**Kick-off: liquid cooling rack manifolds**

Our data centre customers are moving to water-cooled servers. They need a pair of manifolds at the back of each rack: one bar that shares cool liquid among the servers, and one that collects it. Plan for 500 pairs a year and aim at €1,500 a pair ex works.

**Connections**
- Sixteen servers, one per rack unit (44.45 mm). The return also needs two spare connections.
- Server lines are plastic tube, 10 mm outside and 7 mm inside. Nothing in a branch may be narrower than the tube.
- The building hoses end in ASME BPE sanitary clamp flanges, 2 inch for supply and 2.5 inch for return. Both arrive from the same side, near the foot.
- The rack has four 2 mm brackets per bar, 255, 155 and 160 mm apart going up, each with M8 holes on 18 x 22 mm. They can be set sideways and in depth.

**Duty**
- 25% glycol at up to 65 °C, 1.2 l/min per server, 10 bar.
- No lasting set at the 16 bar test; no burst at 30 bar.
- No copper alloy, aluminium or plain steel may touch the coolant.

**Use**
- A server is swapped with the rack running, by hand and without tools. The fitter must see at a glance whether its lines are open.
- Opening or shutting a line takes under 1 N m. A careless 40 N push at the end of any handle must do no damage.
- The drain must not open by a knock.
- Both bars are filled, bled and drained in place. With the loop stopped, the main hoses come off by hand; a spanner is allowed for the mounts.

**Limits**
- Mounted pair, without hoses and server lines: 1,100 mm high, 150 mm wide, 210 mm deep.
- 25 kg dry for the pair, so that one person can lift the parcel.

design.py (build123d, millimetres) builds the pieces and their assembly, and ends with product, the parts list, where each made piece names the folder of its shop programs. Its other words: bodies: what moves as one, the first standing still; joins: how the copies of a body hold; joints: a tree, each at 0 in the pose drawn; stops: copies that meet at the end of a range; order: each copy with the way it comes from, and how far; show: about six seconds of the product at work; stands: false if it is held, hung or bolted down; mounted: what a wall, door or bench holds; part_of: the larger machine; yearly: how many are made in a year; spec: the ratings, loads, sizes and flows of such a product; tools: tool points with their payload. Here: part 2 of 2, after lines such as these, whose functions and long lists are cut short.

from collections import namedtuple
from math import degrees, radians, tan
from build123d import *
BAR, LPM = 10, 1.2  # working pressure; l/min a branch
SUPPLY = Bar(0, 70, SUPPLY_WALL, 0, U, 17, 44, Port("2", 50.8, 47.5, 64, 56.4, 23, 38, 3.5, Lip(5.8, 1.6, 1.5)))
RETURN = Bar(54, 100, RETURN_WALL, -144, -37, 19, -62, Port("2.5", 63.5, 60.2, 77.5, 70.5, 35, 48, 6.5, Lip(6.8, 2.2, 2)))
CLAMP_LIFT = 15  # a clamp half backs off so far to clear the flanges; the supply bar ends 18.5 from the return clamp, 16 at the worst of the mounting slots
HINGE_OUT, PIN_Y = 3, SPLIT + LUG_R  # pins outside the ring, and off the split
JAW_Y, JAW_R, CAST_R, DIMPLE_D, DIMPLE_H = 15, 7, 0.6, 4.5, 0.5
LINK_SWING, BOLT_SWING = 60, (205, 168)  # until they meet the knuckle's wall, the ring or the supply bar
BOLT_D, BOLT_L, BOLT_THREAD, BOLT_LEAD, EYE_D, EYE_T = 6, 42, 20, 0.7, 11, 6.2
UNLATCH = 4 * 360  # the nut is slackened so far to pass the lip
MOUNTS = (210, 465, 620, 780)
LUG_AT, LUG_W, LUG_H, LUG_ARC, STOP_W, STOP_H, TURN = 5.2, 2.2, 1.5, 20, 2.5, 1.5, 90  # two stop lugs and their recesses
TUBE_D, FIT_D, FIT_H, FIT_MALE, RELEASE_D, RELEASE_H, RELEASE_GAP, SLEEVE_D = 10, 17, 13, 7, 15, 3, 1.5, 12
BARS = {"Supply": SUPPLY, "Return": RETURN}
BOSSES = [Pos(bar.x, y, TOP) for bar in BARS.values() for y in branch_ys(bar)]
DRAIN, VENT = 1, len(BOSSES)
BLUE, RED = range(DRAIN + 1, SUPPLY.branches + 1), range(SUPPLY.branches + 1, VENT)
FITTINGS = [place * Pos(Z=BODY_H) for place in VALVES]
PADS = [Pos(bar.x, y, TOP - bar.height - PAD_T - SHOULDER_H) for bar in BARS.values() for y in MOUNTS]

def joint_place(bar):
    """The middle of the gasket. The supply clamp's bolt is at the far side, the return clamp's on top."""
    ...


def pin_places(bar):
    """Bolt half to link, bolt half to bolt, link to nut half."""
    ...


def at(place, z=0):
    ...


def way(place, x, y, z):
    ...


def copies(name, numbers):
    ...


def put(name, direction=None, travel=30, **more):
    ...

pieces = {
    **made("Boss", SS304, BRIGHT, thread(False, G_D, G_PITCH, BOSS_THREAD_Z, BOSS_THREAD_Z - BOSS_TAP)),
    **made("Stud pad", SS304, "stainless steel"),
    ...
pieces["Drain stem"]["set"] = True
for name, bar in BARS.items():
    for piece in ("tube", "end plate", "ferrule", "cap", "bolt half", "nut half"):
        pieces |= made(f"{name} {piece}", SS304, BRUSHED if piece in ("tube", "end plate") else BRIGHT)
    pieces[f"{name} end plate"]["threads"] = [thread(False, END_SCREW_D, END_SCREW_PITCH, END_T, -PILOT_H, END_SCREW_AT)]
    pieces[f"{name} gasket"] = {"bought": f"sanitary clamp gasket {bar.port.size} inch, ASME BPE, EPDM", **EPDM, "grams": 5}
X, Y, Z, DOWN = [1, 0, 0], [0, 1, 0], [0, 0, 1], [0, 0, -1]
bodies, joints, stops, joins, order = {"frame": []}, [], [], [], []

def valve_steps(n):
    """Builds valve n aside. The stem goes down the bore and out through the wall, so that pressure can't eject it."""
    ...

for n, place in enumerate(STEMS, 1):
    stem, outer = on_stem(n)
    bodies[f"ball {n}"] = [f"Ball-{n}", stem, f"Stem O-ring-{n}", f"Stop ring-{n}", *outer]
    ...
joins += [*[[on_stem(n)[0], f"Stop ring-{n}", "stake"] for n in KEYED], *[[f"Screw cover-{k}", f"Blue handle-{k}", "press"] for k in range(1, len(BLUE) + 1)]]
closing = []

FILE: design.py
for k, (name, bar) in enumerate(BARS.items(), 1):
    side, tube, joint = name.lower(), f"{name} tube-1", joint_place(bar)
    ferrule, cap, bolt_half, nut_half = (f"{name} {piece}-1" for piece in ("ferrule", "cap", "bolt half", "nut half"))
    valves = [n for n, place in enumerate(BOSSES, 1) if place.position.X == bar.x]
    plates = range(1 + (k - 1) * len(MOUNTS), 1 + k * len(MOUNTS))
    studs, pins = range(4 * plates[0] - 3, 4 * plates[-1] + 1), range(3 * k - 2, 3 * k + 1)
    on_pad = {n: range(4 * n - 3, 4 * n + 1) for n in plates}
    welded = [ferrule, *copies(f"{name} end plate", (1, 2)), *copies("Boss", valves), *copies("Stud pad", plates)]
    joins += [[copy, tube, "weld"] for copy in welded]  # TIG with argon inside
    joins += [[copy, f"Stud pad-{n}", "weld"] for n in plates for copy in copies("Weld stud", on_pad[n])]  # TIG
    first_pin, bolt_pin, second_pin = (at(place) for place in pin_places(bar))
    bodies |= {f"{side} link": [f"Link-{k}"], f"{side} jaw": [nut_half, f"Pin washer-{pins[2]}", f"Pin screw-{pins[2]}", f"Lock nut-{pins[2]}"],
               f"{side} bolt": [f"Swing bolt-{k}"], f"{side} nut": [f"Wing nut-{k}"]}
    slack = {f"{side} nut": UNLATCH}
    swung = {**slack, f"{side} bolt": 90}
    tight = [f"Wing nut-{k}", nut_half]
    joints += [{"name": f"{side} bolt", "type": "hinge", "on": "frame", "moves": f"{side} bolt", "at": bolt_pin, "axis": [-1, 0, 0],
                "range": [0, BOLT_SWING[k - 1]], "after": slack, "holds_by": "hand" if bar is SUPPLY else tight},
               {"name": f"{side} nut", "type": "screw", "on": f"{side} bolt", "moves": f"{side} nut", "at": bolt_pin, "axis": way(joint, 0, 1, 0),
                "pitch": 1, "range": [0, 360 * (BOLT_L - PIN_Y - JAW_Y + 0.5)], "comes_out": True},
               {"name": f"{side} link", "type": "hinge", "on": "frame", "moves": f"{side} link", "at": first_pin, "axis": X, "range": [0, LINK_SWING],
                "after": swung, "holds_by": tight},
               {"name": f"{side} jaw", "type": "hinge", "on": f"{side} link", "moves": f"{side} jaw", "at": second_pin, "axis": X, "range": [0, LINK_SWING],
                "after": {**swung, f"{side} link": 30}, "holds_by": tight}]
    closing += [
        put(f"{name} gasket-1", [-1, 0, 0], 10), put(cap, [-1, 0, 0], 15),
        put(bolt_half, path=[way(joint, 0, -CLAMP_LIFT, 0), [-40, 0, 0]]), put(f"Link-{k}", way(joint, 0, 1, 0), 20),
        put(nut_half, way(joint, 0, 1, 0), 50), put(f"Swing bolt-{k}", way(joint, 1, 0, 0), 20),
        put(copies("Pin washer", pins), [-1, 0, 0], 10), put(copies("Pin screw", pins), [-1, 0, 0], 22), put(copies("Lock nut", pins), X, 7),
        put(f"Wing nut-{k}", way(joint, 0, 1, 0), 25)]
    order += [{"group": side, "steps": [
        put(tube), put(copies("Boss", valves), Z, 10), put(ferrule, [-1, 0, 0], 10),
        *[step for n in plates for step in (
            {"group": f"pad {n}", "steps": [put(f"Stud pad-{n}"), put(copies("Weld stud", on_pad[n]), DOWN, 10)]}, put(f"@pad {n}", DOWN, 10))],
        put(f"{name} end plate-1", [0, -1, 0], 10), put(f"{name} end plate-2", Y, 10),
        *[put(copies(piece, numbers), DOWN, 25) for piece, numbers in
          (("Mounting plate", plates), ("Mount washer", studs), ("Spring washer", studs), ("Mount nut", studs))],
        # each valve is screwed in beside the bare back of the one before, where its handle can swing past
        *[step for n in (valves if bar is SUPPLY else valves[::-1]) for step in (valve_steps(n), put(f"@valve {n}", Z, 15))],
        put([copy for piece in ("Push-in fitting", "Release collar", "Fitting O-ring") for copy in copies(piece, valves)], Z, 15),
        *[put(f"{piece}-{n}", out, 15) for n, out in ((2 * k - 1, [0, -1, 0]), (2 * k, Y)) for piece in ("End ring", "End screw")]]}]
order += [put("@return"), put("@supply", Z, 150), *closing]  # caps and clamps go on and off with both bars in place

IN_SERVICE = {f"valve {n}": TURN for n in (DRAIN, VENT)}  # shipped dry with all valves open; in service these two are shut

def flow(n, bar):
    port, outlet = at(joint_place(bar), 12), at(FITTINGS[n - 1], FIT_H / 2)
    ends = (port, outlet) if bar is SUPPLY else (outlet, port)
    return {"of": "PG25", "bar": BAR, "lpm": LPM, "in": ends[0], "out": ends[1], "bore": 7.5,
            "open": {**IN_SERVICE, f"valve {n}": 0}, "shut": {**IN_SERVICE, f"valve {n}": TURN}}


SHOWN = (*BLUE[:3], *RED[:3])
product = {
    "name": "Rack manifold pair", "yearly": 500, "pieces": pieces,
    "bodies": bodies, "joins": joins, "joints": joints, "stops": stops, "order": order,
    # the rack's brackets, which the nuts clamp to the underside of the plates, are left out
    "stands": False, "mounted": copies("Mounting plate", range(1, len(PADS) + 1)), "part_of": "liquid-cooled server rack",
    "show": [{"move": {f"valve {n}": TURN for n in (DRAIN, *BLUE, *RED, VENT)}, "seconds": 1.2},
             {"move": {f"release {n}": RELEASE_GAP for n in SHOWN}, "seconds": 0.4},
             {"move": {f"release {n}": 0 for n in SHOWN}, "seconds": 0.4},
             {"move": {"supply nut": UNLATCH, "return nut": UNLATCH}, "seconds": 1},
             {"move": {"supply bolt": 90, "return bolt": 90}, "seconds": 0.6},
             {"move": {"supply link": 30, "return link": 30}, "seconds": 0.6},
             {"move": {"supply link": 0, "return link": 0}, "seconds": 0.5},
             {"move": {"supply bolt": 0, "return bolt": 0}, "seconds": 0.5},
             {"move": {"supply nut": 0, "return nut": 0}, "seconds": 0.8},
             {"move": {f"valve {n}": 0 for n in (*BLUE, *RED)}, "seconds": 1}],
    "spec": {"mates": [["Supply ferrule-1", "ASME BPE clamp 2 inch"], ["Return ferrule-1", "ASME BPE clamp 2.5 inch"], ["Push-in fitting-2", "tube 10"]],
             "swap": {"pull": Z, "grip": "Supply tube-1", "release": "supply nut", "tools": True,
                      "undo": copies("Mount nut", range(1, 4 * len(MOUNTS) + 1))},
             "size": [972, 131, 184], "grams": 22600,
             "loop": {"of": "PG25", "lpm": LPM * len(BLUE), "bar": BAR},
             "flows": [flow(BLUE[0], SUPPLY), flow(RED[0], RETURN)],
             "loads": [{"in": f"{name} tube-1", "bar": BAR} for name in BARS]},
}
